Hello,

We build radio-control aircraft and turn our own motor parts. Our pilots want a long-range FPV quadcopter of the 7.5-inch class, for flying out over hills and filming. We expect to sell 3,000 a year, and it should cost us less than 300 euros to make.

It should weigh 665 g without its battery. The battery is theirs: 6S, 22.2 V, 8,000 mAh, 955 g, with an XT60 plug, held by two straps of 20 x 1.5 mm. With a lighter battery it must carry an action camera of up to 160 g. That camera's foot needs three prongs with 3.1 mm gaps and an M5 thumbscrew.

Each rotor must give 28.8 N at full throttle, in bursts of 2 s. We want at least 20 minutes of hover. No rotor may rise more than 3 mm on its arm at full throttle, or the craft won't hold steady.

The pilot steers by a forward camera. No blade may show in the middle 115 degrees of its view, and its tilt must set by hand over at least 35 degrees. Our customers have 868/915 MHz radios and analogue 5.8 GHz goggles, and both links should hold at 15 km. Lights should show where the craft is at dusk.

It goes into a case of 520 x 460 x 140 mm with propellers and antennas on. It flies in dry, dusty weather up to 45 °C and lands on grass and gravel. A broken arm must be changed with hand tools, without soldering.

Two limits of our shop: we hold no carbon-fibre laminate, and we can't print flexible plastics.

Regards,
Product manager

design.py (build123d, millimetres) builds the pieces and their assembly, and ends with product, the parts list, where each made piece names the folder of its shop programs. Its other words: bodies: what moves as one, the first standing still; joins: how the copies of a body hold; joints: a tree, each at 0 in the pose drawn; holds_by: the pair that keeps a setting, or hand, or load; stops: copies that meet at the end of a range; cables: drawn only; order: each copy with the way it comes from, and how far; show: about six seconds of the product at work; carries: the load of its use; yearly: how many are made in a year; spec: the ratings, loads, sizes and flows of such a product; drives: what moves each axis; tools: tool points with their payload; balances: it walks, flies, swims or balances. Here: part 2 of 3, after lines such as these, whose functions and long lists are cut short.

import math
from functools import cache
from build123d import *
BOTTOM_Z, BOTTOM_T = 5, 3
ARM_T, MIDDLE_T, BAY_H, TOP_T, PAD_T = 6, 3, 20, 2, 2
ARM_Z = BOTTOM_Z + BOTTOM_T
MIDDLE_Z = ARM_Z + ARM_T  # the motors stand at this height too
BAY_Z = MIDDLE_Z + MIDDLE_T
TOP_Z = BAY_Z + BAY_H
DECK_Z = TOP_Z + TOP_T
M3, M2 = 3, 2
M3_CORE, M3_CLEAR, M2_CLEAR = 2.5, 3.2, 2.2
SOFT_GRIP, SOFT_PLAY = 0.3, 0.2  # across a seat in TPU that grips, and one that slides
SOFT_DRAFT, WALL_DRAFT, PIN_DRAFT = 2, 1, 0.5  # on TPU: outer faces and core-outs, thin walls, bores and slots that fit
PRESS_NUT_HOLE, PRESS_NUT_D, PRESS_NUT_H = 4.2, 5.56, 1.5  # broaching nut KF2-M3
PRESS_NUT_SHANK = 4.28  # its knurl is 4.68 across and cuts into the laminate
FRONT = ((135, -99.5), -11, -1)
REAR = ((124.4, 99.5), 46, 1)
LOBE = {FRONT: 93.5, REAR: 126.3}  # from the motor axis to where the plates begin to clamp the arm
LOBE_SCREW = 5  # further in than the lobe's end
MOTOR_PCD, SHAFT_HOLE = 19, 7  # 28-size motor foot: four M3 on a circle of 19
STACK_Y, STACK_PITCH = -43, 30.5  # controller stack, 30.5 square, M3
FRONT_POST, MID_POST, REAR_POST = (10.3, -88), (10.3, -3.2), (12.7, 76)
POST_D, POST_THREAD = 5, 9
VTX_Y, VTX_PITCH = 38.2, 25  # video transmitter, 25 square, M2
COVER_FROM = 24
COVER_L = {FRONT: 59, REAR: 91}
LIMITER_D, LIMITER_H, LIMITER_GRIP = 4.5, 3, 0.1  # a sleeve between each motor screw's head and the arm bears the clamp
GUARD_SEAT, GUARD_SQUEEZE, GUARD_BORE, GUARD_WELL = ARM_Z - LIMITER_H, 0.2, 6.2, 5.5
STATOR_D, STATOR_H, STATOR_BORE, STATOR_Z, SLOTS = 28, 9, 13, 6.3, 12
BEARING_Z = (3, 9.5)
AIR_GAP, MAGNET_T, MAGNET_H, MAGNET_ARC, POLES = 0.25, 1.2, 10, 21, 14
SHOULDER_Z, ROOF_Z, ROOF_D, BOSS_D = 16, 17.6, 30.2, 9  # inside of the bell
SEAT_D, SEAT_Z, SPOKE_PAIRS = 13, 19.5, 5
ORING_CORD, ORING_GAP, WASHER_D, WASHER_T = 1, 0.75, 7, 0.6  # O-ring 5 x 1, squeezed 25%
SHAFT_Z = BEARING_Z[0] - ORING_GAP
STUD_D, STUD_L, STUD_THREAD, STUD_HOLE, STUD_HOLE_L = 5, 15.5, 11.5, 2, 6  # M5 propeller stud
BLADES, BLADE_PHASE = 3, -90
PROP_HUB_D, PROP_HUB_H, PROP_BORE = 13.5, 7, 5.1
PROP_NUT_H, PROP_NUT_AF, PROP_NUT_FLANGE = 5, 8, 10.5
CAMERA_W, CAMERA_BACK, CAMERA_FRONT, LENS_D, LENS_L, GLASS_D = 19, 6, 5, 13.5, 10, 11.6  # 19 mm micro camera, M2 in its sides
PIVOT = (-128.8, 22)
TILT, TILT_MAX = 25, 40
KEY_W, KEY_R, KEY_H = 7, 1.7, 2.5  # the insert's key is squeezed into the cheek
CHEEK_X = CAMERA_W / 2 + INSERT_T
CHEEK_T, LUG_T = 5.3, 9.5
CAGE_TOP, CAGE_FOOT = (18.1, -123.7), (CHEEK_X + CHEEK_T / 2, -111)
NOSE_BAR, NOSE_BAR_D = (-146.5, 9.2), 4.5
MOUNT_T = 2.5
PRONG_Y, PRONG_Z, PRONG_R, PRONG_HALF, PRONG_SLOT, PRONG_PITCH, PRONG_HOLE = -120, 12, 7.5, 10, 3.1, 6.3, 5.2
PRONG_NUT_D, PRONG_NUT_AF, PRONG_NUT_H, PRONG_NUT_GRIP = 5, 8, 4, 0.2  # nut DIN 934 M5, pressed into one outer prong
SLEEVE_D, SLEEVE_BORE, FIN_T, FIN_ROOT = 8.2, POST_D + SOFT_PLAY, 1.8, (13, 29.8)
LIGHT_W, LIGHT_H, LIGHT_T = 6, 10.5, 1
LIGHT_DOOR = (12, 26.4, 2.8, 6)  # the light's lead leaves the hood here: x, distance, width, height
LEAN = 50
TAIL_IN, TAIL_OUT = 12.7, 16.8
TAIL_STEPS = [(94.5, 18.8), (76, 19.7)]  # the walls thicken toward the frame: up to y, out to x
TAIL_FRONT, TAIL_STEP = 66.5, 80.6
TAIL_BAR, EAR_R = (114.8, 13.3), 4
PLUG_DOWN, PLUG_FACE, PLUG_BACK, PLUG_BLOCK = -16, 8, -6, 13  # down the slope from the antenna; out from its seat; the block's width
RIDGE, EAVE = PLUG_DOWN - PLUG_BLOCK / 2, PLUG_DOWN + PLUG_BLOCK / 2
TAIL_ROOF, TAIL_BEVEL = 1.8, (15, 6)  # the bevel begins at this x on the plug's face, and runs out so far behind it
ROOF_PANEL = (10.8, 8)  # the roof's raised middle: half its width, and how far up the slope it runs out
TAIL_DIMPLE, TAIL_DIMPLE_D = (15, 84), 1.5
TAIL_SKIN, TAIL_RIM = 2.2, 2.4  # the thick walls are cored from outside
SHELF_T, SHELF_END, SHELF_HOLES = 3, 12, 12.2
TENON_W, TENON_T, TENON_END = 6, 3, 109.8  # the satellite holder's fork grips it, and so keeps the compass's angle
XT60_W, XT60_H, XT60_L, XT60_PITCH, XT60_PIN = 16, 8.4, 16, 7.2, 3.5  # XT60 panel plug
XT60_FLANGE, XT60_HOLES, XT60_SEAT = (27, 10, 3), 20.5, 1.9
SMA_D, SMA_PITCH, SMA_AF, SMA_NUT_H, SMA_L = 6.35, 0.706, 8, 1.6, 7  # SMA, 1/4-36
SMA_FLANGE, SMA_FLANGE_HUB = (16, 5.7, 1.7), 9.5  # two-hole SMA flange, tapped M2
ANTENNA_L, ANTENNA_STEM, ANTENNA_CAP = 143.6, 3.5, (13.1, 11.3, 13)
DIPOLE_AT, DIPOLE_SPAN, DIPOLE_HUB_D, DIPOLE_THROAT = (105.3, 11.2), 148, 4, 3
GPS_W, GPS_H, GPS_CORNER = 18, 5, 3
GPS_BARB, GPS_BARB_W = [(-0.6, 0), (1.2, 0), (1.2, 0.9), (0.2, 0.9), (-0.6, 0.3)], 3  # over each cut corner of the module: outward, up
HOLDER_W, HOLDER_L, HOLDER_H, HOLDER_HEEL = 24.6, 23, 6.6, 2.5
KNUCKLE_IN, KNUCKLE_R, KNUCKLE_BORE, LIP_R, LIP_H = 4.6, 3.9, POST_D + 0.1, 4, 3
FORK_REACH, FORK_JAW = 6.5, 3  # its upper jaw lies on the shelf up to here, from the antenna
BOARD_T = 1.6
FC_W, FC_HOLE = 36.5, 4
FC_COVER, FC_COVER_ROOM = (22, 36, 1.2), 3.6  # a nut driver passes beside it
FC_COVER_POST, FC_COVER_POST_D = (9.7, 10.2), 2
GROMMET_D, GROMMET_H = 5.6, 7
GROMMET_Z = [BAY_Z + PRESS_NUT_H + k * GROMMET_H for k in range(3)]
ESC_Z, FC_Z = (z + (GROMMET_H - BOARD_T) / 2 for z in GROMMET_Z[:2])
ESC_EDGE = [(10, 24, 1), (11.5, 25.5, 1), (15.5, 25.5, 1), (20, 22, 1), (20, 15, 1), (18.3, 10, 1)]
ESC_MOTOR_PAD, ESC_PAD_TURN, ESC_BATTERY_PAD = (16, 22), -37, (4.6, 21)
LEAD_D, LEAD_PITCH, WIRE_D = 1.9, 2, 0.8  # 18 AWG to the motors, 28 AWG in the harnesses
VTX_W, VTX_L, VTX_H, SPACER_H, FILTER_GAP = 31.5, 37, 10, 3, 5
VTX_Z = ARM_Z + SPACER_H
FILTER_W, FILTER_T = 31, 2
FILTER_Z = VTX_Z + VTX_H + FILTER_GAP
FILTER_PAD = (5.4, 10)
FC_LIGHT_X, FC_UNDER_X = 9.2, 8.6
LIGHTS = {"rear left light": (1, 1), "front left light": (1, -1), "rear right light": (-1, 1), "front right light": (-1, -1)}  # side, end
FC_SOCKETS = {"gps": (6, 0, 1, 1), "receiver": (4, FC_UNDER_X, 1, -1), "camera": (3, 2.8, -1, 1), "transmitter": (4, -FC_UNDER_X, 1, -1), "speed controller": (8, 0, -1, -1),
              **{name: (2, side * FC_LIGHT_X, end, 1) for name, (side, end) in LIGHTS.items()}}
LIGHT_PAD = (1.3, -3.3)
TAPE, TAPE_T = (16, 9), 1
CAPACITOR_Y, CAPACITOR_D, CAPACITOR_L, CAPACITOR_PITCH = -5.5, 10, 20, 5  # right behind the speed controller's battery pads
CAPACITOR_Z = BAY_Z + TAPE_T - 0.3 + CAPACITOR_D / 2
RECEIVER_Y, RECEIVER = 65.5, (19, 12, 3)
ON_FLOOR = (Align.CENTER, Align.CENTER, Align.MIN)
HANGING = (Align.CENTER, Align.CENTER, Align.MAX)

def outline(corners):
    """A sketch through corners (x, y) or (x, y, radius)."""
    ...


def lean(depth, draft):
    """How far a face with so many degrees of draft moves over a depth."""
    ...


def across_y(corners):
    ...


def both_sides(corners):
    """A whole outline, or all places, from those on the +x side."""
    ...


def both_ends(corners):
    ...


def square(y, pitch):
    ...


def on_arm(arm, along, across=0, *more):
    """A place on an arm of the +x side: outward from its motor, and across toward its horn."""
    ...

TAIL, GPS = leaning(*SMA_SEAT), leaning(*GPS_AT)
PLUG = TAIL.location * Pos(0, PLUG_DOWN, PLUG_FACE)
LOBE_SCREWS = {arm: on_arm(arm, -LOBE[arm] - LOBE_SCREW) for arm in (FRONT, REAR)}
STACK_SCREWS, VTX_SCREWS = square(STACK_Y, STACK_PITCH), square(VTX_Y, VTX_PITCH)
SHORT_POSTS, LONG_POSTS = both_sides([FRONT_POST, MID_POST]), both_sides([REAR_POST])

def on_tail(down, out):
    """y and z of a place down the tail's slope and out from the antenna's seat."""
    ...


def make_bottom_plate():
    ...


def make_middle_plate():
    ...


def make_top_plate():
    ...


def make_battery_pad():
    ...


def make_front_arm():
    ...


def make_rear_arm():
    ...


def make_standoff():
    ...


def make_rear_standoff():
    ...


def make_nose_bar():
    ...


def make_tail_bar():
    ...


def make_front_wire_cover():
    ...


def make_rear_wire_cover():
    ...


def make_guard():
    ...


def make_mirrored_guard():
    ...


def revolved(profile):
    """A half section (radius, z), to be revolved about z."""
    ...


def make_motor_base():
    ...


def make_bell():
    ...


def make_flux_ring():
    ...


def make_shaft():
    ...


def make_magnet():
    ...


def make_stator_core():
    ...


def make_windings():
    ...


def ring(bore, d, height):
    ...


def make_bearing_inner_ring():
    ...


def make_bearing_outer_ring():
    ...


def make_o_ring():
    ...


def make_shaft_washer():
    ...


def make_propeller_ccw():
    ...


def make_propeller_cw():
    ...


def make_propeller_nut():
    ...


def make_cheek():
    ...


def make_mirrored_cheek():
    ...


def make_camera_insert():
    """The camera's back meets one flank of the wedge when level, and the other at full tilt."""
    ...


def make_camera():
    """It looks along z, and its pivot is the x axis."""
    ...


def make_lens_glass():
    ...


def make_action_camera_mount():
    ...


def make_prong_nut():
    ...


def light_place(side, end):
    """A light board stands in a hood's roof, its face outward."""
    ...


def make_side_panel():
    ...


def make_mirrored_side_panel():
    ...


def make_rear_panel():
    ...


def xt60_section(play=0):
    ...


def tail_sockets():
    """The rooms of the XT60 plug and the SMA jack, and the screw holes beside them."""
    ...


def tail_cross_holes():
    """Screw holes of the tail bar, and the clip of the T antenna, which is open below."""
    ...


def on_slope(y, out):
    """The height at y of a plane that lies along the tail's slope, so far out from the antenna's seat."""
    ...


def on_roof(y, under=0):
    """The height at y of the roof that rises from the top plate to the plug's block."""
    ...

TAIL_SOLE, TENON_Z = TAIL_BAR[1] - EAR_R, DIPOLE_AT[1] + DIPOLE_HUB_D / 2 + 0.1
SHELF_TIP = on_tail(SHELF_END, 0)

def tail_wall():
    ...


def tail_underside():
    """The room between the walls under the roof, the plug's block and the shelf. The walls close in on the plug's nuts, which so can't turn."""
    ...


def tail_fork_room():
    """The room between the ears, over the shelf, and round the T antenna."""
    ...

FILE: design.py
def tail_sleeve(side):
    """The sleeve round a rear standoff, with its draft from the top plate down."""
    height = TOP_Z - ARM_Z
    return Solid.make_cone(SLEEVE_D / 2, SLEEVE_D / 2 + lean(height, PIN_DRAFT), height, Plane((side * REAR_POST[0], REAR_POST[1], ARM_Z)))


def tail_bore(side):
    """The two halves of a standoff's bore; they meet at its narrowest."""
    half, waist = (TOP_Z - ARM_Z) / 2, (POST_D + 0.1) / 2
    middle = (side * REAR_POST[0], REAR_POST[1], ARM_Z + half)
    return [Solid.make_cone(waist, waist + lean(half, PIN_DRAFT), half, Plane(middle, z_dir=(0, 0, way))) for way in (-1, 1)]


def tail_pocket():
    """The core-out in the outer face of the +x wall; the sleeve stands in it as a round rib."""
    front, rear, low, high = TAIL_FRONT + TAIL_RIM, TAIL_STEPS[0][0] - TAIL_RIM, TAIL_SOLE + TAIL_RIM, TOP_Z - TAIL_RIM
    corners = [(front, low), (rear, low), (rear, on_slope(rear, 2)), on_tail(RIDGE + TAIL_RIM + 0.6, 2), (TAIL_STEP, high), (front, high)]
    floor = Plane.YZ.offset(TAIL_IN + TAIL_SKIN)
    with BuildPart() as pocket:
        extrude(floor * outline([(*corner, 1) for corner in corners]), 2 * TAIL_SKIN + 1, taper=-SOFT_DRAFT)
        add(tail_sleeve(1), mode=Mode.SUBTRACT)
    return pocket.part


def tenon():
    return outline([(SHELF_TIP[0] - 1, TENON_Z), (TENON_END, TENON_Z, 0.5), (TENON_END, TENON_Z + TENON_T, 0.5), (SHELF_TIP[0] - 1, TENON_Z + TENON_T)])


@cache
def make_tail_mount():
    half, run_out = ROOF_PANEL
    crest = TAIL_STEP + run_out
    with BuildPart() as tail:
        extrude(Plane.YZ * tail_wall(), TAIL_OUT)
        for up_to, out_to in TAIL_STEPS:
            with BuildSketch(Plane.YZ.offset(TAIL_OUT)):
                add(tail_wall())
                Rectangle(up_to, 2 * TOP_Z, align=(Align.MIN, Align.MIN), mode=Mode.INTERSECT)
            extrude(amount=out_to - TAIL_OUT)
        x, behind = TAIL_BEVEL
        bevel = outline([(x, 0), (2 * TAIL_STEPS[0][1] - x, -2 * behind), (2 * TAIL_STEPS[0][1] - x, 0)])
        extrude(PLUG * (Plane.XZ * bevel), PLUG_BLOCK, both=True, mode=Mode.SUBTRACT)
        extrude(Plane.YZ * outline([(TAIL_STEP, TOP_Z), (TAIL_STEP, DECK_Z), (crest, on_roof(crest)), (crest, on_roof(crest, 1))]), half)
        add(tail_pocket(), mode=Mode.SUBTRACT)
        with Locations((*TAIL_DIMPLE, ARM_Z)):
            Cylinder(TAIL_DIMPLE_D / 2, TAIL_DIMPLE_D, align=ON_FLOOR, mode=Mode.SUBTRACT)
        mirror(about=Plane.YZ)
        add([tail_underside(), tail_sockets()], mode=Mode.SUBTRACT)
        extrude(Plane.YZ * tail_fork_room(), TAIL_IN, both=True, mode=Mode.SUBTRACT)
        extrude(Plane.YZ * tail_cross_holes(), 2 * TAIL_OUT, both=True, mode=Mode.SUBTRACT)
        extrude(Plane.YZ * tenon(), TENON_W / 2, both=True)
        for side in (1, -1):
            add(tail_sleeve(side))
            add(tail_bore(side), mode=Mode.SUBTRACT)
    return tail.part


def gps_section(width):
    half = width / 2
    return outline(both_ends(both_sides([(half, half - GPS_CORNER), (half - GPS_CORNER, half)])))


KNUCKLE = tuple(GPS.to_local_coords(Vector(0, *TAIL_BAR)))[1:]


def on_holder(corners):
    """A side view (y, z, radius) of the tail, as the satellite holder sees it."""
    return outline([(*tuple(GPS.to_local_coords(Vector(0, y, z)))[1:], *more) for y, z, *more in corners])


def fork_mouth():
    """The fork's mouth is a little narrower than the tenon, and goes on along the shelf."""
    low, high, front = TENON_Z + SOFT_GRIP / 3, TENON_Z + TENON_T - SOFT_GRIP / 3, on_tail(FORK_REACH - 2, 0)
    shelf = SHELF_TIP[0] - (high - SHELF_TIP[1]) / lean(1, LEAN)
    return on_holder([(TENON_END + 0.2, low), (TENON_END + 0.2, high), (shelf, high), front, (front[0], TAIL_SOLE), (SHELF_TIP[0] - 0.4, TAIL_SOLE), (SHELF_TIP[0] - 0.4, low - 0.4), (SHELF_TIP[0], low)])


def make_gps_holder():
    """Its open face lies on z = 0, and four barbs keep the module in. The knuckles turn freely on the tail bar, so that the fork springs it back to its angle after a knock."""
    half, (y, z) = HOLDER_L / 2, TAIL_BAR
    fork = [on_tail(FORK_REACH, -1), (*on_tail(FORK_REACH, FORK_JAW), 1), (y + 3, z + KNUCKLE_R + 1.3), (y, z - KNUCKLE_R), (SHELF_TIP[0] - 1, TENON_Z - FORK_JAW)]
    with BuildPart() as holder:
        extrude(Plane.YZ * outline([(-half, 0, 0.8), (half, 0), (half, HOLDER_HEEL - HOLDER_H), (half - HOLDER_HEEL, -HOLDER_H), (-half, -HOLDER_H)]), HOLDER_W / 2, both=True)
        for x, width in ((KNUCKLE_IN, HOLDER_W / 2 - KNUCKLE_IN), (-HOLDER_W / 2, HOLDER_W / 2 - KNUCKLE_IN), (-TENON_W / 2, TENON_W)):
            with BuildSketch(Plane.YZ.offset(x)):
                SlotCenterPoint((KNUCKLE[0], KNUCKLE[1] + 1), KNUCKLE, 2 * KNUCKLE_R)
            extrude(amount=width)
        with BuildSketch(Plane.YZ):
            add(on_holder(fork))
            add(fork_mouth(), mode=Mode.SUBTRACT)
        extrude(amount=TENON_W / 2, both=True)
        with BuildSketch(Plane.XZ.offset(-half)):  # the lip that guards the module's lower edge
            with Locations((0, LIP_H - LIP_R)):
                Circle(LIP_R)
            Rectangle(2 * LIP_R, LIP_H, align=(Align.CENTER, Align.MIN), mode=Mode.INTERSECT)
        extrude(amount=half - GPS_W / 2)
        extrude(gps_section(GPS_W - SOFT_GRIP), -GPS_H, mode=Mode.SUBTRACT)
        for corner in PolarLocations((GPS_W - GPS_CORNER) / math.sqrt(2), 4, 45):
            extrude(corner * (Plane.XZ * outline(GPS_BARB)), GPS_BARB_W / 2, both=True)
        Box(8, 4, 3 * HOLDER_H, mode=Mode.SUBTRACT)  # way for the plug
        with Locations((0, *KNUCKLE)):
            Cylinder(KNUCKLE_BORE / 2, HOLDER_W, rotation=(0, 90, 0), mode=Mode.SUBTRACT)
    return holder.part


def make_gps_module():
    with BuildPart() as module:
        extrude(gps_section(GPS_W), -GPS_H)
        Box(13.5, 13.5, 0.4, mode=Mode.SUBTRACT)
    return module.part


def make_gps_patch():
    with BuildPart() as patch:
        Box(13.5, 13.5, 0.2, align=HANGING)
    return patch.part


def make_xt60_plug():
    length, width, deep = XT60_FLANGE
    with BuildPart() as plug:
        with BuildSketch():
            RectangleRounded(length, width, 3)
        extrude(amount=-deep)
        extrude(xt60_section(), -XT60_L)
        extrude(xt60_section(-1.1), -7.5, mode=Mode.SUBTRACT)
        with GridLocations(XT60_PITCH, 0, 2, 1):
            Hole(XT60_PIN / 2)
        with GridLocations(XT60_HOLES, 0, 2, 1):
            CounterBoreHole(1.2, 2.2, XT60_SEAT)
    return plug.part


def make_xt60_pin():
    with BuildPart() as pin:
        with Locations((0, 0, -1)):
            Cylinder(XT60_PIN / 2, XT60_L + 2, align=HANGING)
        fillet(pin.edges().group_by(Axis.Z)[-1], 0.8)
        Box(0.5, XT60_PIN, 10, mode=Mode.SUBTRACT)
    return pin.part


def hexagon(across_flats):
    with BuildSketch() as shape:
        RegularPolygon(across_flats / 2, 6, major_radius=False, rotation=30)
    return shape.sketch


def nut(d, across_flats, height):
    with BuildPart() as piece:
        extrude(hexagon(across_flats), height)
        Hole(d / 2)
    return piece.part


def make_sma_jack():
    length, width, thickness = SMA_FLANGE
    with BuildPart() as jack:
        with BuildSketch(Plane.XY.offset(-SHELF_T)):
            SlotOverall(length, width)
            Circle(SMA_FLANGE_HUB / 2)
            with GridLocations(SHELF_HOLES, 0, 2, 1):
                Circle(M2 / 2, mode=Mode.SUBTRACT)
        extrude(amount=-thickness)
        with Locations((0, 0, -SHELF_T)):
            Cylinder(SMA_D / 2, SHELF_T + SMA_L, align=ON_FLOOR)
            Cylinder(1.6, 7, align=HANGING)
    return jack.part


def make_sma_nut():
    return nut(SMA_D, SMA_AF, SMA_NUT_H)


def make_antenna_plug():
    with BuildPart() as plug:
        extrude(Plane.XY.offset(SMA_NUT_H + 0.4) * hexagon(SMA_AF), SMA_L - SMA_NUT_H + 0.6)
        Cylinder(SMA_D / 2, SMA_L, align=ON_FLOOR, mode=Mode.SUBTRACT)
    return plug.part


def make_antenna():
    foot, stem, (wide, narrow, cap) = SMA_L + 1, ANTENNA_STEM / 2, ANTENNA_CAP
    with BuildPart() as antenna:
        revolve(revolved([(0, foot), (3.1, foot), (3.1, 19), (2.3, 28), (stem, 29), (stem, ANTENNA_L - cap), (wide / 2, ANTENNA_L - cap, 1), (narrow / 2, ANTENNA_L, 1), (0, ANTENNA_L)]), Axis.Z)
    return antenna.part


def make_t_antenna():
    hub, tip = DIPOLE_HUB_D / 2, DIPOLE_SPAN / 2
    half = [(hub, TAIL_OUT), (1.2, TAIL_OUT + 2), (0.8, TAIL_OUT + 2), (0.8, tip - 11.5), (1.7, tip - 11.5, 0.5), (1.7, tip - 3), (1.2, tip, 0.6), (0, tip)]
    with BuildPart() as antenna:
        revolve(revolved(across_y(half[::-1]) + half), Axis.Z)
    return antenna.part


# ================================================================ electronics
def square_board(width, thickness, pitch, hole):
    with BuildPart() as board:
        with BuildSketch():
            RectangleRounded(width, width, (width - pitch) / 2)
            with GridLocations(pitch, pitch, 2, 2):
                Circle(hole / 2, mode=Mode.SUBTRACT)
        extrude(amount=thickness)
    return board.part


def make_flight_controller():
    return square_board(FC_W, BOARD_T, STACK_PITCH, FC_HOLE)


def make_controller_cover():
    """It shields the processor and the inertial sensor from wires and straps. Its underside lies on z = 0."""
    width, length, thickness = FC_COVER
    posts = both_ends(both_sides([FC_COVER_POST]))
    with BuildPart() as cover:
        with BuildSketch():
            RectangleRounded(width, length, 2)
        extrude(amount=thickness, taper=2)
        with BuildSketch():
            with Locations(*posts):
                Circle(FC_COVER_POST_D / 2)
        extrude(amount=-FC_COVER_ROOM, taper=1)
    return cover.part


def make_filter_board():
    return square_board(FILTER_W, FILTER_T, VTX_PITCH, M2_CLEAR)


def make_light_board():
    with BuildPart() as board:
        Box(LIGHT_W, LIGHT_H, LIGHT_T, align=ON_FLOOR)
    return board.part


def motor_pads(side, end):
    """The three phase pads in one corner of the speed controller, from its middle."""
    turn = math.radians(ESC_PAD_TURN)
    return [(side * (ESC_MOTOR_PAD[0] + k * 2.3 * math.cos(turn)), end * (ESC_MOTOR_PAD[1] + k * 2.3 * math.sin(turn))) for k in (-1, 0, 1)]


def make_speed_controller():
    with BuildPart() as esc:
        extrude(outline(both_sides(both_ends(ESC_EDGE))), BOARD_T)
        with Locations((0, 0, BOARD_T / 2)):  # 24 MOSFETs, back to back in two rows
            with GridLocations(27, 3.9, 2, 6):
                Box(6, 3.3, BOARD_T + 2)
            with GridLocations(10, 11, 2, 2):  # a processor above and a gate driver below for each motor
                Box(5, 5, BOARD_T + 1.8)
        with Locations((0, 2 - ESC_EDGE[0][1], 0)):
            Box(10, 4, 2.9, align=HANGING)  # eight-way socket
        with Locations(*[(x, y, BOARD_T) for x, y in both_sides([ESC_BATTERY_PAD])]):
            Box(5, 5, 0.3, align=ON_FLOOR)
        with GridLocations(STACK_PITCH, STACK_PITCH, 2, 2):
            Hole(FC_HOLE / 2)
    return esc.part


def make_grommet():
    with BuildPart() as grommet:
        Cylinder(GROMMET_D / 2, GROMMET_H, align=ON_FLOOR)
        chamfer(grommet.edges().filter_by(GeomType.CIRCLE), 0.5)
        with BuildSketch(Plane.XY.offset((GROMMET_H - BOARD_T) / 2)):
            Circle(GROMMET_D)
            Circle(FC_HOLE / 2, mode=Mode.SUBTRACT)
        extrude(amount=BOARD_T, mode=Mode.SUBTRACT)
        Hole(M3 / 2)
    return grommet.part


def make_video_transmitter():
    with BuildPart() as vtx:
        with BuildSketch():
            RectangleRounded(VTX_W, VTX_L, 2.5)
        extrude(amount=VTX_H)
        with Locations((0, 0, VTX_H)):  # the heat sink's fins run with the airflow
            with GridLocations(2.4, 0, 8, 1):
                Box(1.5, VTX_L, 4.5, align=HANGING, mode=Mode.SUBTRACT)
        with GridLocations(VTX_PITCH, VTX_PITCH, 2, 2):
            Hole(M2 / 2)
    return vtx.part


def make_receiver():
    length, width, height = RECEIVER
    with BuildPart() as receiver:
        Box(length, width, 1, align=ON_FLOOR)
        Box(length - 6, width - 3, height, align=ON_FLOOR)
        with Locations((0, width / 2 - 1, 0)):
            Cylinder(1, 2.3, align=ON_FLOOR)  # coaxial socket
    return receiver.part


def make_capacitor():
    with BuildPart() as can:
        Cylinder(CAPACITOR_D / 2, CAPACITOR_L)
        fillet(can.edges().filter_by(GeomType.CIRCLE), 0.6)
    return can.part


def make_foam_tape():
    with BuildPart() as tape:
        Box(*TAPE, TAPE_T, align=ON_FLOOR)
    return tape.part


# ================================================================ fasteners
def button_screw(length):
    """ISO 7380 M3."""
    with BuildPart() as screw:
        with BuildSketch(Plane.XZ):
            with BuildLine():
                Polyline((1.2, 1.65), (0, 1.65), (0, -length), (1.2, -length), (M3 / 2, 0.3 - length), (M3 / 2, 0), (2.85, 0), (2.85, 0.3))
                RadiusArc((2.85, 0.3), (1.2, 1.65), -3.2)
            make_face()
        revolve(axis=Axis.Z)
        extrude(Plane.XY.offset(1.65) * hexagon(2), -1.1, mode=Mode.SUBTRACT)
    return screw.part


def cap_screw(length):
    """ISO 4762 M2."""
    with BuildPart() as screw:
        revolve(revolved([(0, -length), (0.8, -length), (M2 / 2, 0.2 - length), (M2 / 2, 0), (1.9, 0), (1.9, 1.8), (1.7, 2), (0, 2)]), Axis.Z)
        extrude(Plane.XY.offset(2) * hexagon(1.5), -1.1, mode=Mode.SUBTRACT)
    return screw.part


def make_jack_screw():
    """ISO 7045 M2 x 5."""
    with BuildPart() as screw:
        revolve(revolved([(0, -5), (0.8, -5), (M2 / 2, -4.8), (M2 / 2, 0), (2, 0), (2, 0.7), (1.2, 1.6), (0, 1.6)]), Axis.Z)
        with Locations((0, 0, 1.6)):
            Box(2, 0.5, 2, mode=Mode.SUBTRACT)
            Box(0.5, 2, 2, mode=Mode.SUBTRACT)
    return screw.part


def make_plug_nut():
    return nut(M2, 4, 1.6)


def make_press_nut():
    with BuildPart() as piece:
        Cylinder(PRESS_NUT_D / 2, PRESS_NUT_H, align=ON_FLOOR)
        Cylinder(PRESS_NUT_SHANK / 2, PRESS_NUT_H, align=HANGING)
        Hole(M3 / 2)
    return piece.part


def make_stack_nut():
    return nut(M3, 5.5, 2.4)


def make_spacer():
    return ring(M2_CLEAR, 4, SPACER_H)


def make_filter_spacer():
    return ring(M2_CLEAR, 4, FILTER_GAP)


def make_guard_sleeve():
    with BuildPart() as sleeve:
        add(ring(M3_CLEAR, LIMITER_D, LIMITER_H))
        chamfer(sleeve.edges().filter_by(GeomType.CIRCLE).sort_by(SortBy.RADIUS)[-2:], 0.1)
    return sleeve.part


# ================================================================ assembly
# Rotors 1 and 3 turn anticlockwise seen from above, 2 and 4 clockwise.
ROTORS = {"front left rotor": (FRONT, 1), "front right rotor": (FRONT, -1), "rear right rotor": (REAR, -1), "rear left rotor": (REAR, 1)}
AXES = [(side * arm[0][0], arm[0][1]) for arm, side in ROTORS.values()]
FEET = [Pos(*at, MIDDLE_Z) * Rot(0, 0, 90 + side * (arm[1] - 90)) for at, (arm, side) in zip(AXES, ROTORS.values())]
SPINS = [Pos(*at, MIDDLE_Z) * Rot(0, 0, BLADE_PHASE) for at in AXES]
UNDER = Rot(180, 0, 0)  # a screw that goes in from below
SIDEWAYS = [Rot(0, 90, 0), Rot(0, -90, 0)]  # z outward on the +x side, and on the other
CAMERA = Pos(0, *PIVOT) * Rot(90 - TILT, 0, 0)


def at_height(places, z):
    return [Pos(x, y, z) for x, y in places]


def both_ways(y, z, out):
    return [Pos(0, y, z) * turn * Pos(0, 0, out) for turn in SIDEWAYS]


if __name__ == "__main__":
    front_arm, rear_arm, post, rear_post = make_front_arm(), make_rear_arm(), make_standoff(), make_rear_standoff()
    front_cover, rear_cover, guard, other_guard = make_front_wire_cover(), make_rear_wire_cover(), make_guard(), make_mirrored_guard()
    base, core, windings, bell, flux_ring, magnet, shaft = make_motor_base(), make_stator_core(), make_windings(), make_bell(), make_flux_ring(), make_magnet(), make_shaft()
    inner_ring, outer_ring, o_ring, washer = make_bearing_inner_ring(), make_bearing_outer_ring(), make_o_ring(), make_shaft_washer()
    ccw, cw, propeller_nut = make_propeller_ccw(), make_propeller_cw(), make_propeller_nut()
    insert, rear_panel, light, pin, tape = make_camera_insert(), make_rear_panel(), make_light_board(), make_xt60_pin(), make_foam_tape()
    grommet, spacer, filter_spacer, guard_sleeve = make_grommet(), make_spacer(), make_filter_spacer(), make_guard_sleeve()
    press_nut, stack_nut, plug_nut, jack_screw = make_press_nut(), make_stack_nut(), make_plug_nut(), make_jack_screw()
    m3 = {length: button_screw(length) for length in (6, 8, 10, 12, 14, 20, 30)}
    m2 = {length: cap_screw(length) for length in (8, 10, 16)}
    arm_places = [Pos(0, 0, ARM_Z), Pos(0, 0, MIDDLE_Z) * Rot(0, 180, 0)]
    lobe_screws = both_sides(list(LOBE_SCREWS.values()))
    motor_screws = [foot * hole * Pos(0, 0, GUARD_SEAT - MIDDLE_Z) for foot in FEET for hole in PolarLocations(MOTOR_PCD / 2, 4, 45)]
    assembly = Compound(children=[
        Pos(0, 0, BOTTOM_Z) * make_bottom_plate(),  # Bottom plate-1
        Pos(0, 0, MIDDLE_Z) * make_middle_plate(),  # Middle plate-1
        Pos(0, 0, TOP_Z) * make_top_plate(),  # Top plate-1
        Pos(0, 0, DECK_Z) * make_battery_pad(),  # Battery pad-1
        *[place * front_arm for place in arm_places],  # Front arm
        *[place * rear_arm for place in arm_places],  # Rear arm
        *[place * post for place in at_height(SHORT_POSTS, BAY_Z)],  # Standoff
        *[place * rear_post for place in at_height(LONG_POSTS, ARM_Z)],  # Rear standoff
        *[place * press_nut for place in at_height(lobe_screws + STACK_SCREWS, BAY_Z)],  # Press nut
        *[place * UNDER * m3[14] for place in at_height(lobe_screws, BOTTOM_Z)],  # Arm screw
        *[place * UNDER * m3[30] for place in at_height(STACK_SCREWS, BOTTOM_Z)],  # Stack screw
        *[place * UNDER * m3[20] for place in at_height(SHORT_POSTS, BOTTOM_Z)],  # Standoff screw
        *[place * UNDER * m3[8] for place in at_height(LONG_POSTS, BOTTOM_Z) + at_height(both_sides([CAGE_FOOT]), MIDDLE_Z)],  # Frame screw
        *[place * m3[8] for place in at_height(LONG_POSTS + both_sides([MID_POST]), DECK_Z)],  # Frame screw
        *[place * m3[10] for place in at_height(both_sides([FRONT_POST, CAGE_TOP]), DECK_Z + MOUNT_T)],  # Mount screw
        *[place * m3[10] for place in both_ways(*NOSE_BAR, CHEEK_X + CHEEK_T) + both_ways(*TAIL_BAR, TAIL_OUT)],  # Mount screw
        *[foot * Pos(-COVER_FROM - COVER_L[FRONT], 0) * front_cover for foot in FEET[:2]],  # Front wire cover
        *[foot * Pos(-COVER_FROM - COVER_L[REAR], 0) * rear_cover for foot in FEET[2:]],  # Rear wire cover
        *[foot * Pos(0, 0, -MIDDLE_Z) * guard for foot in FEET[1::2]],  # Guard
        *[foot * Pos(0, 0, -MIDDLE_Z) * other_guard for foot in FEET[::2]],  # Mirrored guard
        *[place * guard_sleeve for place in motor_screws],  # Guard sleeve
        *[place * UNDER * m3[12] for place in motor_screws],  # Motor screw
        *[foot * base for foot in FEET],  # Motor base
        *[foot * Pos(0, 0, STATOR_Z) * core for foot in FEET],  # Stator core
        *[foot * Pos(0, 0, STATOR_Z) * windings for foot in FEET],  # Stator windings
        *[foot * Pos(0, 0, z) * outer_ring for foot in FEET for z in BEARING_Z],  # Bearing outer ring
        *[spin * Pos(0, 0, z) * inner_ring for spin in SPINS for z in BEARING_Z],  # Bearing inner ring
        *[spin * Rot(0, 0, 180) * bell for spin in SPINS],  # Bell
        *[spin * flux_ring for spin in SPINS],  # Flux ring
        *[spin * pole * Pos(0, 0, SHOULDER_Z - MAGNET_H) * magnet for spin in SPINS for pole in PolarLocations(0, POLES)],  # Magnet
        *[spin * shaft for spin in SPINS],  # Shaft
        *[spin * Pos(0, 0, SHAFT_Z + ORING_GAP / 2) * o_ring for spin in SPINS],  # O-ring
        *[spin * Pos(0, 0, SHAFT_Z - WASHER_T) * washer for spin in SPINS],  # Shaft washer
        *[spin * Pos(0, 0, SHAFT_Z - WASHER_T) * UNDER * m3[6] for spin in SPINS],  # Shaft screw
        *[spin * Pos(0, 0, SEAT_Z) * ccw for spin in SPINS[::2]],  # Propeller CCW
        *[spin * Pos(0, 0, SEAT_Z) * cw for spin in SPINS[1::2]],  # Propeller CW
        *[spin * Pos(0, 0, SEAT_Z + PROP_HUB_H) * Rot(0, 0, 90) * propeller_nut for spin in SPINS],  # Propeller nut
        Pos(0, 0, 0) * make_cheek(),  # Cheek-1
        Pos(0, 0, 0) * make_mirrored_cheek(),  # Mirrored cheek-1
        Pos(-CHEEK_X, *NOSE_BAR) * SIDEWAYS[0] * make_nose_bar(),  # Nose bar-1
        *[Pos(0, *PIVOT) * Rot(-TILT_MAX / 2, 0, 0) * turn * Pos(0, 0, CAMERA_W / 2) * Rot(0, 0, 90) * insert for turn in SIDEWAYS],  # Camera insert
        CAMERA * make_camera(),  # Camera-1
        CAMERA * Pos(0, 0, CAMERA_FRONT + LENS_L - 1) * make_lens_glass(),  # Lens glass-1
        *[place * m2[8] for place in both_ways(*PIVOT, CHEEK_X + KEY_H)],  # Small screw
        Pos(0, 0, DECK_Z) * make_action_camera_mount(),  # Action camera mount-1
        Pos(-PRONG_HALF, PRONG_Y, DECK_Z + PRONG_Z) * SIDEWAYS[0] * make_prong_nut(),  # Prong nut-1
        Pos(0, 0, 0) * make_side_panel(),  # Side panel-1
        Pos(0, 0, 0) * make_mirrored_side_panel(),  # Mirrored side panel-1
        *[light_place(side, end) * Pos(0, 0, -LIGHT_T / 2) * light for side, end in LIGHTS.values()],  # Light board
        *[Pos(0, VTX_Y, ARM_Z) * Rot(0, 0, turn) * rear_panel for turn in (0, 180)],  # Rear panel
        Pos(0, 0, 0) * make_tail_mount(),  # Tail mount-1

        Pos(-TAIL_IN, *TAIL_BAR) * SIDEWAYS[0] * make_tail_bar(),  # Tail bar-1
        GPS.location * make_gps_holder(),  # GPS holder-1
        GPS.location * make_gps_module(),  # GPS module-1
        GPS.location * make_gps_patch(),  # GPS patch-1
        PLUG * make_xt60_plug(),  # XT60 plug-1
        *[PLUG * Pos(side * XT60_PITCH / 2, 0) * pin for side in (1, -1)],  # XT60 pin
        *[PLUG * Pos(side * XT60_HOLES / 2, 0, -XT60_SEAT) * m2[16] for side in (1, -1)],  # Plug screw
        *[PLUG * Pos(side * XT60_HOLES / 2, 0, PLUG_BACK - PLUG_FACE) * UNDER * plug_nut for side in (1, -1)],  # Plug nut
        TAIL.location * make_sma_jack(),  # SMA jack-1
        TAIL.location * make_sma_nut(),  # SMA nut-1
        *[TAIL.location * Pos(side * SHELF_HOLES / 2, 0) * jack_screw for side in (1, -1)],  # Jack screw
        TAIL.location * make_antenna_plug(),  # Antenna plug-1
        TAIL.location * make_antenna(),  # Video antenna-1
        Pos(0, *DIPOLE_AT) * SIDEWAYS[0] * make_t_antenna(),  # T antenna-1
        Pos(0, STACK_Y, ESC_Z) * make_speed_controller(),  # Speed controller-1
        Pos(0, STACK_Y, FC_Z) * make_flight_controller(),  # Flight controller-1
        Pos(0, STACK_Y, FC_Z + BOARD_T + FC_COVER_ROOM) * make_controller_cover(),  # Controller cover-1
        *[place * grommet for z in GROMMET_Z[:2] for place in at_height(STACK_SCREWS, z)],  # Grommet
        *[place * stack_nut for place in at_height(STACK_SCREWS, GROMMET_Z[2])],  # Stack nut
        Pos(0, VTX_Y, VTX_Z) * make_video_transmitter(),  # Video transmitter-1
        Pos(0, VTX_Y, FILTER_Z) * make_filter_board(),  # Filter board-1
        *[place * spacer for place in at_height(VTX_SCREWS, ARM_Z)],  # Spacer
        *[place * filter_spacer for place in at_height(VTX_SCREWS, VTX_Z + VTX_H)],  # Filter spacer
        *[place * UNDER * m2[10] for place in at_height(VTX_SCREWS, BOTTOM_Z)],  # Transmitter screw
        *[place * m2[10] for place in at_height(VTX_SCREWS, FILTER_Z + FILTER_T)],  # Transmitter screw
        *[place * tape for place in (Pos(0, CAPACITOR_Y - 1, BAY_Z) * Rot(0, 0, 90), Pos(0, RECEIVER_Y, ARM_Z))],  # Foam tape
        Pos(0, CAPACITOR_Y, CAPACITOR_Z) * Rot(90, 0, 0) * make_capacitor(),  # Capacitor-1
        Pos(0, RECEIVER_Y, ARM_Z + TAPE_T) * make_receiver(),  # Receiver-1
    ])


# ================================================================ product
def copies(name, *numbers):
    return [f"{name}-{n}" for n in numbers]


def first(name, count, after=0):
    return copies(name, *range(after + 1, after + count + 1))


def made(folder, material, finish, **more):
    return {"folder": folder, "material": material, "finish": finish, **more}


def unit(name, material, finish, grams, **more):
    return {"bought": name, "material": material, "finish": finish, "grams": grams, **more}


def thread(d, pitch, start, end, male=False):
    return {"male": male, "d": d, "pitch": pitch, "from": list(start), "to": list(end)}


def put(names, way=None, travel=30, **more):
    return {"put": [names] if isinstance(names, str) else names, **({"from": list(way), "travel": travel} if way else {}), **more}


UP, DOWN, LEFT, RIGHT = (0, 0, 1), (0, 0, -1), (1, 0, 0), (-1, 0, 0)
ASTERN, AHEAD = tuple(TAIL.z_dir), tuple(-TAIL.z_dir)
PROPELLERS = ["Propeller CCW-1", "Propeller CW-1", "Propeller CCW-2", "Propeller CW-2"]
CARBON, TPU_BLACK, ANODISED, SMOKE, RED = "#39393a plastic", "#313132 plastic", "#3a3a3c anodised", "#6e6e70 plastic", "#f22a26 plastic"
STATOR = "wound stator 2809 for a brushless outrunner motor, 12 slots, 1250 KV, 25.2 V 49 A"
CAMERA_UNIT = "FPV camera 19 mm, 1200 lines, 2.1 mm lens, 5 V 0.6 W"
GPS_UNIT = "GPS module 18 x 18 with compass, 5 V 0.2 W"
XT60_UNIT = "XT60 panel plug, male, 60 A continuous"
ANTENNA_UNIT = "5.8 GHz antenna on a 135 mm stem, SMA"
THRUST, BATTERY_KG = 28.8, 0.955  # newtons from a rotor at full throttle; the 8,000 mAh pack, which takes the whole payload
CHEEKS = ["Cheek-1", "Mirrored cheek-1"]
GUARDS = ["Mirrored guard-1", "Guard-1", "Mirrored guard-2", "Guard-2"]
# The thread in which each screw or nut of a kind is locked.
LOCKED = {
    "Shaft screw": first("Shaft", 4), "Motor screw": sorted(4 * first("Motor base", 4)), "Arm screw": first("Press nut", 4), "Stack screw": first("Press nut", 4, 4), "Stack nut": first("Stack screw", 4),
    "Standoff screw": first("Standoff", 4), "Frame screw": first("Rear standoff", 2) + CHEEKS + first("Rear standoff", 2) + copies("Standoff", 2, 3),
    "Mount screw": ["Standoff-1", *CHEEKS, "Standoff-4"] + 2 * ["Nose bar-1"] + 2 * ["Tail bar-1"],
    "Small screw": 2 * ["Camera-1"], "Transmitter screw": 8 * ["Video transmitter-1"], "Plug screw": first("Plug nut", 2), "Jack screw": 2 * ["SMA jack-1"],
}


def motor_bearings(n, ring_name):
    return first(f"Bearing {ring_name} ring", 2, 2 * n - 2)


def rotor_copies(n):
    return [f"{name}-{n}" for name in ("Shaft", "Bell", "Flux ring", "O-ring", "Shaft washer", "Shaft screw", "Propeller nut")] + [PROPELLERS[n - 1]] + motor_bearings(n, "inner") + first("Magnet", POLES, POLES * (n - 1))


def motor_joins(n):
    return [[f"Stator core-{n}", f"Motor base-{n}", "glue"], [f"Shaft-{n}", f"Bell-{n}", "press"], [f"Flux ring-{n}", f"Bell-{n}", "glue"],
            *[[magnet, f"Flux ring-{n}", "glue"] for magnet in first("Magnet", POLES, POLES * (n - 1))],
            *[[race, f"Motor base-{n}", "press"] for race in motor_bearings(n, "outer")]]


def motor_steps(n):
    """Each rotor is cured and then balanced in two planes to G2.5, with dabs of putty between its magnets, which are not drawn"""
    lower, upper = map(list, zip(motor_bearings(n, "outer"), motor_bearings(n, "inner")))
    return [{"group": f"rotor {n}", "steps": [put(f"Bell-{n}"), put(f"Shaft-{n}", DOWN, 40), put(f"Flux ring-{n}", DOWN, 20), put(first("Magnet", POLES, POLES * (n - 1)), DOWN, 20)]},
            {"group": f"motor {n}", "steps": [put(f"Motor base-{n}"), put(lower, DOWN, 15), put(upper, UP, 15), put([f"Stator core-{n}", f"Stator windings-{n}"], UP, 20), put(f"@rotor {n}", UP, 25),
                                              put(f"O-ring-{n}", DOWN, 10), put(f"Shaft washer-{n}", DOWN, 10), put(f"Shaft screw-{n}", DOWN, 15)]}]


def cable(d, finish, points, bodies=(), leaves=None):
    """A cable through points; at each it heads from the one before toward the one after."""
    spots = [Vector(p) for p in points]
    ways = [((p - a).normalized() if p != a else Vector()) + ((b - p).normalized() if p != b else Vector()) for a, p, b in zip(spots[:1] + spots, spots, spots[1:] + spots[-1:])]
    ways[0] = Vector(leaves or ways[0])
    on = list(bodies) + ["frame"] * len(spots)
    return {"d": d, "finish": finish, "through": [[body, list(p), list(way.normalized())] for body, p, way in zip(on, spots, ways)]}


def motor_lead(arm, side, k):
    """Phase lead k (-1, 0, 1): from the windings along the arm, over the press nut and under the hood to its pad."""
    end, low, across = arm[2], MIDDLE_Z + LEAD_D / 2, -k * LEAD_PITCH
    cover_end, nut_at, pad_z = COVER_FROM + COVER_L[arm], LOBE[arm] + LOBE_SCREW, ESC_Z + BOARD_T + LEAD_D / 2
    run = [(11, low + 2.5), (17, low + 0.5), (COVER_FROM - 2, low), (COVER_FROM + 2, low), (cover_end - 4, low), (cover_end, low), (cover_end + 5, low + 1.7), (LOBE[arm], low + 4.4), (nut_at, low + 5.3)]
    bend = {FRONT: [(28, -77.8, -0.42, -0.9, 20.9), (21.5, -72.3, -0.75, -0.65, 23.2)], REAR: [(24.5, -4.8, -0.8, 0.6, 20.9), (19, -14.3, -0.9, 0.4, 23.3)]}[arm]
    x, y = motor_pads(1, end)[k + 1]
    points = [(*on_arm(arm, -along, across), z) for along, z in run] + [(u + across * du, v + across * dv, z) for u, v, du, dv, z in bend] + [(x, STACK_Y + y, pad_z)]
    return cable(LEAD_D, "black rubber", [(side * x, y, z) for x, y, z in points])


def harness(name, colours, points, far_end=(), ribbon=False):
    """The wires from a socket of the flight controller, from -x to +x: side by side at both plugs, and in two rows between them unless they are a ribbon."""
    ways, x, end, face = FC_SOCKETS[name]
    mouth = [(x, STACK_Y + end * (FC_W / 2 + out), FC_Z + BOARD_T / 2 + face * (BOARD_T / 2 + 1.4)) for out in (-0.8, 1.5)]
    path = [Vector(p) for p in mouth + points][::-1]
    wires = []
    for k, colour in enumerate(colours.split()):
        flat, column, row = Vector(k - (ways - 1) / 2), Vector((k // 2 - (ways - 2) / 4) * WIRE_D), (k % 2 - 0.5) * WIRE_D
        side_by_side = [p + flat for p in path]
        bundled = [p + column + (after - before).cross(Vector(1)).normalized() * row for before, p, after in zip(path[1:], path[2:-2], path[3:])]
        wires.append(cable(WIRE_D, f"{colour} rubber", side_by_side if ribbon else side_by_side[:2] + bundled + side_by_side[-2:], far_end))
    return wires


def battery_leads(side, finish):
    """12 AWG: from the plug to the filter, and from there over the capacitor to the speed controller."""
    x, away = FILTER_PAD
    z = FILTER_Z + FILTER_T + 2
    cup = (PLUG * Pos(side * XT60_PITCH / 2, 0, -XT60_L - 2.5)).position
    return [cable(4, finish, [cup, (side * 3.8, 72, z - 2.4), (side * 4.4, 62, z - 0.9), (side * 5, 54, z), (side * x, VTX_Y + away, z)], leaves=AHEAD),
            cable(4, finish, [(side * x, VTX_Y - away, z), (side * 4.2, 10, z), (side * 4, MID_POST[1], z), (side * 4.3, -14, z - 0.6), (side * ESC_BATTERY_PAD[0], STACK_Y + ESC_BATTERY_PAD[1], ESC_Z + BOARD_T + 2.3)])]


def capacitor_lead(side, finish):
    """The capacitor's own leg, sleeved, onto the top of the speed controller's battery pad."""
    x, z = side * CAPACITOR_PITCH / 2, ESC_Z + BOARD_T + 0.7
    return cable(0.8, finish, [(x, CAPACITOR_Y - CAPACITOR_L / 2, CAPACITOR_Z), (x, STACK_Y + ESC_EDGE[0][1], z - 0.1), (x, STACK_Y + ESC_BATTERY_PAD[1] + 1.5, z)])


def light_lead(side, end, pole):
    """Pole 0 is plus, 1 is minus: from the back of a light board, through the hood's door and a slack loop, to its socket on top of the flight controller."""
    out = side * end * (0.5 - pole)
    pad, behind = ((light_place(side, end) * Pos((1 - 2 * pole) * LIGHT_PAD[0] - side * end * along, LIGHT_PAD[1] - drop, -LIGHT_T / 2 - 0.4)).position for along, drop in ((0, 0), (-1.3, out)))
    x, z, door = FC_LIGHT_X + out, FC_Z + BOARD_T + 1.4, LIGHT_DOOR[1] - 0.5 + 0.4 * out
    loop = [(x - 1, 29, z - 1.2), (x - 0.8, 31.8, z + 1.4), (x - 0.3, 29, z + 4), (x, 25, z + 2), (x, FC_W / 2 + 2, z), (x, FC_W / 2 - 0.8, z)]
    way = [(12.3, door, FC_Z - out), (10, LIGHT_DOOR[1] + 0.2, FC_Z + 0.3 - out), *loop]
    return cable(0.7, ("red rubber", "black rubber")[pole], [pad, behind, *[(side * u, STACK_Y + end * v, w) for u, v, w in way]])


product = {
    "name": "7.5-inch long-range FPV quadcopter",
    "yearly": 3000,
    "pieces": {
        "Bottom plate": made("bottom_plate", "phenolic laminate", CARBON),
        "Middle plate": made("middle_plate", "phenolic laminate", CARBON),
        "Top plate": made("top_plate", "phenolic laminate", CARBON),
        "Front arm": unit("front arm cut to drawing from 6 mm carbon-fibre laminate, fibres along and across the arm", "carbon fibre", CARBON, 24.4),
        "Rear arm": unit("rear arm cut to drawing from 6 mm carbon-fibre laminate, fibres along and across the arm", "carbon fibre", CARBON, 27.5),
        "Battery pad": made("battery_pad", "rubber", "#363637 rubber"),
        "Standoff": made("standoff", "aluminium 6061-T6", "black anodised"),
        "Rear standoff": made("rear_standoff", "aluminium 6061-T6", "black anodised"),
        "Nose bar": made("nose_bar", "aluminium 6061-T6", "black anodised"),
        "Tail bar": made("tail_bar", "aluminium 6061-T6", "black anodised"),
        "Front wire cover": made("front_wire_cover", "PVC", "#404041 plastic"),
        "Rear wire cover": made("rear_wire_cover", "PVC", "#404041 plastic"),
        "Guard": made("guard", "TPU", RED),
        "Mirrored guard": made("mirrored_guard", "TPU", RED),
        "Motor base": made("motor_base", "aluminium 7075-T6", ANODISED),
        "Bell": made("bell", "aluminium 7075-T6", "#505153 anodised"),
        "Flux ring": made("flux_ring", "free-cutting steel 11SMnPb30", "nickel"),
        "Shaft": made("shaft", "stainless steel 420", "stainless steel"),
        "Propeller CCW": made("propeller_ccw", "PC", SMOKE),
        "Propeller CW": made("propeller_cw", "PC", SMOKE),
        "Cheek": made("cheek", "aluminium 7075-T6", "#58595b anodised"),
        "Mirrored cheek": made("mirrored_cheek", "aluminium 7075-T6", "#58595b anodised"),
        "Camera insert": made("camera_insert", "TPU", TPU_BLACK),
        "Action camera mount": made("action_camera_mount", "TPU", TPU_BLACK),
        "Side panel": made("side_panel", "TPU", TPU_BLACK),
        "Mirrored side panel": made("mirrored_side_panel", "TPU", TPU_BLACK),
        "Rear panel": made("rear_panel", "TPU", TPU_BLACK),
        "Tail mount": made("tail_mount", "TPU", TPU_BLACK),
        "GPS holder": made("gps_holder", "TPU", TPU_BLACK),
        "Flight controller": made("flight_controller", "FR4", "#14285a plastic"),
        "Controller cover": made("controller_cover", "ABS", "#424240 plastic"),
        "Filter board": made("filter_board", "FR4", "black plastic"),
        "Light board": made("light_board", "FR4", "white plastic"),
        "Stator core": unit(STATOR, "silicon steel", "#2c3026 paint", 17),
        "Stator windings": unit(STATOR, "copper", "copper", 12),
        "Magnet": unit("arc magnet N52H, 10 x 5.5 x 1.2, slotted", "neodymium", "nickel", 0.48),
        "Bearing outer ring": {"bought": "BEARING 685"},
        "Bearing inner ring": {"bought": "BEARING 685"},
        "O-ring": {"bought": "ORING 5x1"},
        "Shaft washer": unit("brass washer 3.2 x 7 x 0.6", "brass", "brass", 0.15),
        "Propeller nut": unit("flanged nylon-insert lock nut M5, low", "aluminium 7075", "#2a2a2c anodised", 0.6, threads=[thread(STUD_D, 0.8, (0, 0, 0), (0, 0, PROP_NUT_H))]),
        "Camera": unit(CAMERA_UNIT, "ABS", "#2a2a2c plastic", 8, threads=[thread(M2, 0.4, (side * CAMERA_W / 2, 0, 0), (side * (CAMERA_W / 2 - 4.5), 0, 0)) for side in (1, -1)]),
        "Lens glass": unit(CAMERA_UNIT, "glass", "#8d9096 plastic", 0.3),
        "GPS module": unit(GPS_UNIT, "ceramic", "#f0dca4 paint", 6.5),
        "GPS patch": unit(GPS_UNIT, "silver", "#55555a paint", 0.3),
        "XT60 plug": unit(XT60_UNIT, "PA6", "#2e2e30 plastic", 2.5),
        "XT60 pin": unit(XT60_UNIT, "brass", "gold", 1.3),
        "SMA jack": unit("SMA two-hole flange jack with pigtail", "brass", "gold", 3.5, threads=[thread(SMA_D, SMA_PITCH, (0, 0, -SHELF_T), (0, 0, SMA_L), male=True),
                         *[thread(M2, 0.4, (side * SHELF_HOLES / 2, 0, -SHELF_T), (side * SHELF_HOLES / 2, 0, -SHELF_T - SMA_FLANGE[2])) for side in (1, -1)]]),
        "SMA nut": unit("SMA panel nut 1/4-36", "brass", "gold", 0.3, threads=[thread(SMA_D, SMA_PITCH, (0, 0, 0), (0, 0, SMA_NUT_H))]),
        "Antenna plug": unit(ANTENNA_UNIT, "brass", "gold", 2, threads=[thread(SMA_D, SMA_PITCH, (0, 0, SMA_NUT_H + 0.4), (0, 0, SMA_L))]),
        "Video antenna": unit(ANTENNA_UNIT, "ABS", TPU_BLACK, 8),
        "T antenna": unit("868/915 MHz T antenna with coaxial lead", "TPU", "#2e2e30 plastic", 3.5),
        "Speed controller": unit("four-in-one brushless speed controller 55 A, 2 to 6S, 25.2 V", "FR4", "#1d5a2c plastic", 17),
        "Video transmitter": unit("5.8 GHz video transmitter 1.6 W with heat sink, 2 to 6S, 22.2 V 360 mA", "aluminium", "black anodised", 16.5,
                                  threads=[thread(M2, 0.4, (x, y, z), (x, y, VTX_H / 2)) for x, y in square(0, VTX_PITCH) for z in (0, VTX_H)]),
        "Receiver": unit("ELRS 868/915 MHz receiver, 5 V 0.3 W", "FR4", "#1d5a2c plastic", 1.5),
        "Capacitor": unit("low-ESR electrolytic capacitor 1000 uF 35 V, 10 x 20", "aluminium", "black plastic", 2.8),
        "Foam tape": unit("double-sided foam tape 16 x 9 x 1", "foam", "black rubber", 0.05),
        "Grommet": unit("silicone damping grommet M3 for a 4 mm hole", "silicone", "#b8b8b8 rubber", 0.12),
        "Spacer": unit("round spacer M2 x 3, bore 2.2, outside 4, nylon", "pa6", "black plastic", 0.03),
        "Filter spacer": unit("round spacer M2 x 5, bore 2.2, outside 4, nylon", "pa6", "black plastic", 0.05),
        "Guard sleeve": unit("aluminium round spacer M3 x 3, plain, outside 4.5", "aluminium", "plain aluminium", 0.06),
        "Prong nut": unit("hexagon nut DIN 934 M5", "stainless steel", "stainless steel", 1.1, threads=[thread(PRONG_NUT_D, 0.8, (0, 0, 0), (0, 0, PRONG_NUT_H))]),
        "Press nut": unit("broaching nut KF2-M3 with knurled shank", "steel", "zinc steel", 0.27, threads=[thread(M3, 0.5, (0, 0, -PRESS_NUT_H), (0, 0, PRESS_NUT_H))]),
        "Stack nut": {"bought": "ISO4032 M3"},
        "Shaft screw": {"bought": "ISO7380 M3x6", "finish": "stainless steel"},
        "Frame screw": {"bought": "ISO7380 M3x8", "finish": "stainless steel"},
        "Mount screw": {"bought": "ISO7380 M3x10", "finish": "stainless steel"},
        "Motor screw": {"bought": "ISO7380 M3x12", "finish": "stainless steel"},
        "Arm screw": {"bought": "ISO7380 M3x14", "finish": "stainless steel"},
        "Standoff screw": {"bought": "ISO7380 M3x20", "finish": "stainless steel"},
        "Stack screw": {"bought": "ISO7380 M3x30 full thread", "finish": "stainless steel"},
        "Small screw": {"bought": "ISO4762 M2x8", "finish": "stainless steel"},
        "Transmitter screw": {"bought": "ISO4762 M2x10", "finish": "stainless steel"},
        "Plug screw": {"bought": "ISO4762 M2x16", "finish": "blackened steel"},
        "Plug nut": {"bought": "ISO4032 M2"},
        "Jack screw": {"bought": "ISO7045 M2x5", "finish": "blackened steel"},
    },
    "bodies": {"frame": ["Bottom plate-1"], **{name: rotor_copies(n) for n, name in enumerate(ROTORS, 1)}, "camera": ["Camera-1", "Lens glass-1", *first("Small screw", 2)]},
    "joins": [
        *[join for n in range(1, 5) for join in motor_joins(n)],
        *[[name, "Middle plate-1", "press"] for name in first("Press nut", 8)],
        *[[f"Light board-{n}", "Side panel-1" if n < 3 else "Mirrored side panel-1", "glue"] for n in range(1, 5)],
        ["Controller cover-1", "Flight controller-1", "glue"], ["Camera insert-1", "Cheek-1", "press"], ["Camera insert-2", "Mirrored cheek-1", "press"],
        ["GPS module-1", "GPS holder-1", "snap"], ["T antenna-1", "Tail mount-1", "snap"], ["Prong nut-1", "Action camera mount-1", "press"],
        *[[sleeve, guard, "press"] for n, guard in enumerate(GUARDS) for sleeve in first("Guard sleeve", 4, 4 * n)],
        *[[f"Front wire cover-{n}", f"Front arm-{n}", "glue"] for n in (1, 2)],
        *[[f"Rear wire cover-{n}", f"Rear arm-{3 - n}", "glue"] for n in (1, 2)],
        ["Foam tape-1", "Middle plate-1", "glue"], ["Foam tape-2", "Bottom plate-1", "glue"],
        ["Capacitor-1", "Foam tape-1", "glue"], ["Receiver-1", "Foam tape-2", "glue"], ["Battery pad-1", "Top plate-1", "glue"],
        *[[f"{name}-{n}", into, "glue"] for name, threads in LOCKED.items() for n, into in enumerate(threads, 1)],
        # Inside bought units: the glass is held by its barrel, and the pins are moulded into the plug
        ["Lens glass-1", "Camera-1", "glue"], *[[name, "XT60 plug-1", "press"] for name in first("XT60 pin", 2)],
    ],
    "joints": [
        *[{"name": name, "type": "hinge", "on": "frame", "moves": name, "at": [*at, MIDDLE_Z + BEARING_Z[1]], "axis": [0, 0, 1 if n % 2 else -1]} for n, (name, at) in enumerate(zip(ROTORS, AXES), 1)],
        {"name": "camera tilt", "type": "hinge", "on": "frame", "moves": "camera", "at": [0, *PIVOT], "axis": [-1, 0, 0], "range": [-TILT, TILT_MAX - TILT], "holds_by": ["Camera insert-1", "Camera-1"]},
    ],
    "stops": [{"joint": "camera tilt", "at": at, "between": ["Camera-1", "Camera insert-1"]} for at in (-TILT, TILT_MAX - TILT)],
    # Direct drive at 7.64 mN m/A: 30 A running, 49 A peak; 27,750 rpm unloaded on 22.2 V.
    "drives": [{"joint": name, "by": [f"Stator core-{n}", f"Magnet-{POLES * n}"], "rated": 0.229, "peak": 0.374, "speed": 166500, "brake": False} for n, name in enumerate(ROTORS, 1)],
    # The user straps the pack on, round the top plate, at the side panels and at the rear panels. An action camera flies only with a lighter pack; both are listed at once
    "tools": [{"on": "Battery pad-1", "at": [0, 0, DECK_Z + PAD_T], "payload_kg": BATTERY_KG}, {"on": "Action camera mount-1", "at": [0, PRONG_Y, DECK_Z + PRONG_Z], "payload_kg": 0.16}],
    "balances": True,
    "carries": [{"on": ["Battery pad-1"], "newtons": round(9.81 * BATTERY_KG, 1)}],
    # Plug and leads bear 60 A for good, 120 A for 8 s and 196 A for 3 s: the flight controller reads the speed controller's shunt, and after such a burst trims the throttle to 60 A.
    # The rail has no fuse, as is usual where a cut means a crash; the pack is not part of the product.
    # Motors: each on one 55 A channel of the speed controller, by three 18 AWG leads. Position comes from back-EMF; there is no encoder or brake.
    # Flight controller: battery rail, 0.5 A, four throttle signals, current and telemetry by the eight-way harness. It passes the battery rail on to the transmitter, 0.36 A (four ways).
    # 5 V rail, on the battery only: step-down converter on the flight controller, 2 A, of which 0.5 A is drawn. Camera 0.12 A (three ways), lights 4 x 0.02 A (two each), logic rail 0.3 A.
    # Logic rail, 4.5 V: through one diode from the 5 V rail and one from USB, which so gives 0.3 A at most. Receiver 0.06 A (four ways), GPS and compass 0.04 A (six), 3.3 V regulator 0.2 A.
    # 3.3 V rail: linear regulator on the flight controller, 0.2 A. Processor, inertial sensor, barometer, display chip and log memory.
    # Radio: coaxial leads from the transmitter to the SMA jack, and from the receiver to the T antenna.
    # The harnesses and the lights' leads end in JST-SH plugs and the coaxial leads in miniature ones, which are not drawn; all other leads are soldered
    # Stop: the radio's disarm switch or a lost link cuts all four throttle signals; pulling the battery isolates.
    "cables": [
        *[motor_lead(arm, side, k) for arm, side in ROTORS.values() for k in (-1, 0, 1)],
        *battery_leads(1, "red rubber"), *battery_leads(-1, "black rubber"),
        capacitor_lead(1, "red rubber"), capacitor_lead(-1, "black rubber"),
        *harness("speed controller", "white white white white blue yellow black red", [(0, -68, 26.8), (0, -70.5, 25.8), (0, -71.5, 23.3), (0, -70.5, 20.8), (0, -68, 19.8), (0, -67, 19.8)], ribbon=True),
        *harness("camera", "red black yellow", [(2, -75, 29.5), (0, -88, 24), (0, -99, 23.5), (0, -109, 20), *[(CAMERA * Pos(0, 5, -CAMERA_BACK - out)).position for out in (3, -2)]], ["camera"] * 2),
        *harness("transmitter", "red black yellow green", [(-8.6, -17, 25.2), (-7.2, -10, 22), (-6.5, -3.2, 20.6), (-6.2, 5, 19.5), (-5, 15, 14.8), (-5, VTX_Y - VTX_L / 2, 14.5)]),
        *harness("receiver", "red black yellow white", [(8.6, -17, 25.2), (7.2, -10, 22), (6.5, -3.2, 20.6), (7.2, 5, 21.5), (8.8, 13, 26.5), (9, 22, 31.2), (9, 50, 31.6), (9, 58.5, 25), (7.5, 60.2, 15), (7.5, 60.2, ARM_Z + TAPE_T + 1)]),
        *harness("gps", "red black white yellow green blue", [(0, -15, 32.8), (0, -3, 33), (-4, 10, 33.2), (-9, 24, 32.2), (-9.2, 50, 31.6), (-8.8, 61, 23), (-6, 76, 14), (-4, 92, 9), (-1, 105, 7.5), (0, 116, 5.8), *[GPS.from_local_coords((0, 0, -GPS_H - out)) for out in (4, 0)]]),
        cable(1.8, "black rubber", [*[TAIL.from_local_coords((0, 0, -SHELF_T - out)) for out in (7, 9)], (0, 81, 14.5), (0, 68, 14.5), (0, VTX_Y + VTX_L / 2, 14.5)]),  # video pigtail
        cable(1.1, "black rubber", [(0, DIPOLE_AT[0] - DIPOLE_HUB_D / 2, DIPOLE_AT[1]), (0, 92, 11.2), (0, 80, 11.3), (0, RECEIVER_Y + RECEIVER[1] / 2 - 1, 11.8)]),  # T antenna's lead
        *[light_lead(side, end, pole) for side, end in LIGHTS.values() for pole in (0, 1)],
    ],
    "order": [
        *[step for n in range(1, 5) for step in motor_steps(n)],
        {"group": "clamp plate", "steps": [put("Middle plate-1"), put(first("Press nut", 8), UP, 10)]},
        {"group": "speed controller", "steps": [put("Speed controller-1"), put(first("Grommet", 4), UP, 10)]},  # the grommets are squeezed through their holes
        {"group": "flight controller", "steps": [put("Flight controller-1"), put(first("Grommet", 4, 4), UP, 10), put("Controller cover-1", UP, 10)]},
        {"group": "cage", "steps": [put(["Camera-1", "Lens glass-1"]), put("Camera insert-1", LEFT, 10), put("Camera insert-2", RIGHT, 10), put("Small screw-1", LEFT, 15), put("Small screw-2", RIGHT, 15),
                                    put("Cheek-1", LEFT, 15), put("Nose bar-1", RIGHT, 30), put("Mount screw-5", LEFT, 15), put("Mirrored cheek-1", RIGHT, 15), put("Mount screw-6", RIGHT, 15)]},
        {"group": "satellite", "steps": [put("GPS holder-1"), put("Tail bar-1", LEFT, 30), put(["GPS module-1", "GPS patch-1"], ASTERN, 15)]},
        {"group": "tail", "steps": [put("Tail mount-1"), put(["XT60 plug-1", *first("XT60 pin", 2)], ASTERN, 30), put(first("Plug nut", 2), DOWN, 30), put(first("Plug screw", 2), ASTERN, 20),
                                    put("SMA jack-1", AHEAD, 40), put("SMA nut-1", ASTERN, 15), put(first("Jack screw", 2), ASTERN, 15),
                                    put("T antenna-1", DOWN, 15), put("@satellite", (0, 1, 0), 30), put("Mount screw-7", LEFT, 15), put("Mount screw-8", RIGHT, 15)]},
        {"group": "left panel", "steps": [put("Side panel-1"), put(first("Light board", 2), DOWN, 25)]},
        {"group": "right panel", "steps": [put("Mirrored side panel-1"), put(first("Light board", 2, 2), DOWN, 25)]},
        {"group": "action mount", "steps": [put("Action camera mount-1"), put("Prong nut-1", RIGHT, 10)]},
        *[{"group": f"guard {n}", "steps": [put(guard), put(first("Guard sleeve", 4, 4 * n - 4), UP, 15)]} for n, guard in enumerate(GUARDS, 1)],
        put("Bottom plate-1"),
        *[put(name, UP, 20) for name in first("Front arm", 2) + first("Rear arm", 2)],
        put("@clamp plate", UP, 20), put(first("Arm screw", 4), DOWN, 20), put(first("Stack screw", 4), DOWN, 35),
        put(first("Standoff", 4), UP), put(first("Standoff screw", 4), DOWN, 25), put(first("Rear standoff", 2), UP), put(first("Frame screw", 2), DOWN, 15),
        *[step for n in range(1, 5) for step in (put(f"@guard {n}", DOWN, 15), put(f"@motor {n}", UP), put(first("Motor screw", 4, 4 * n - 4), DOWN, 20))],
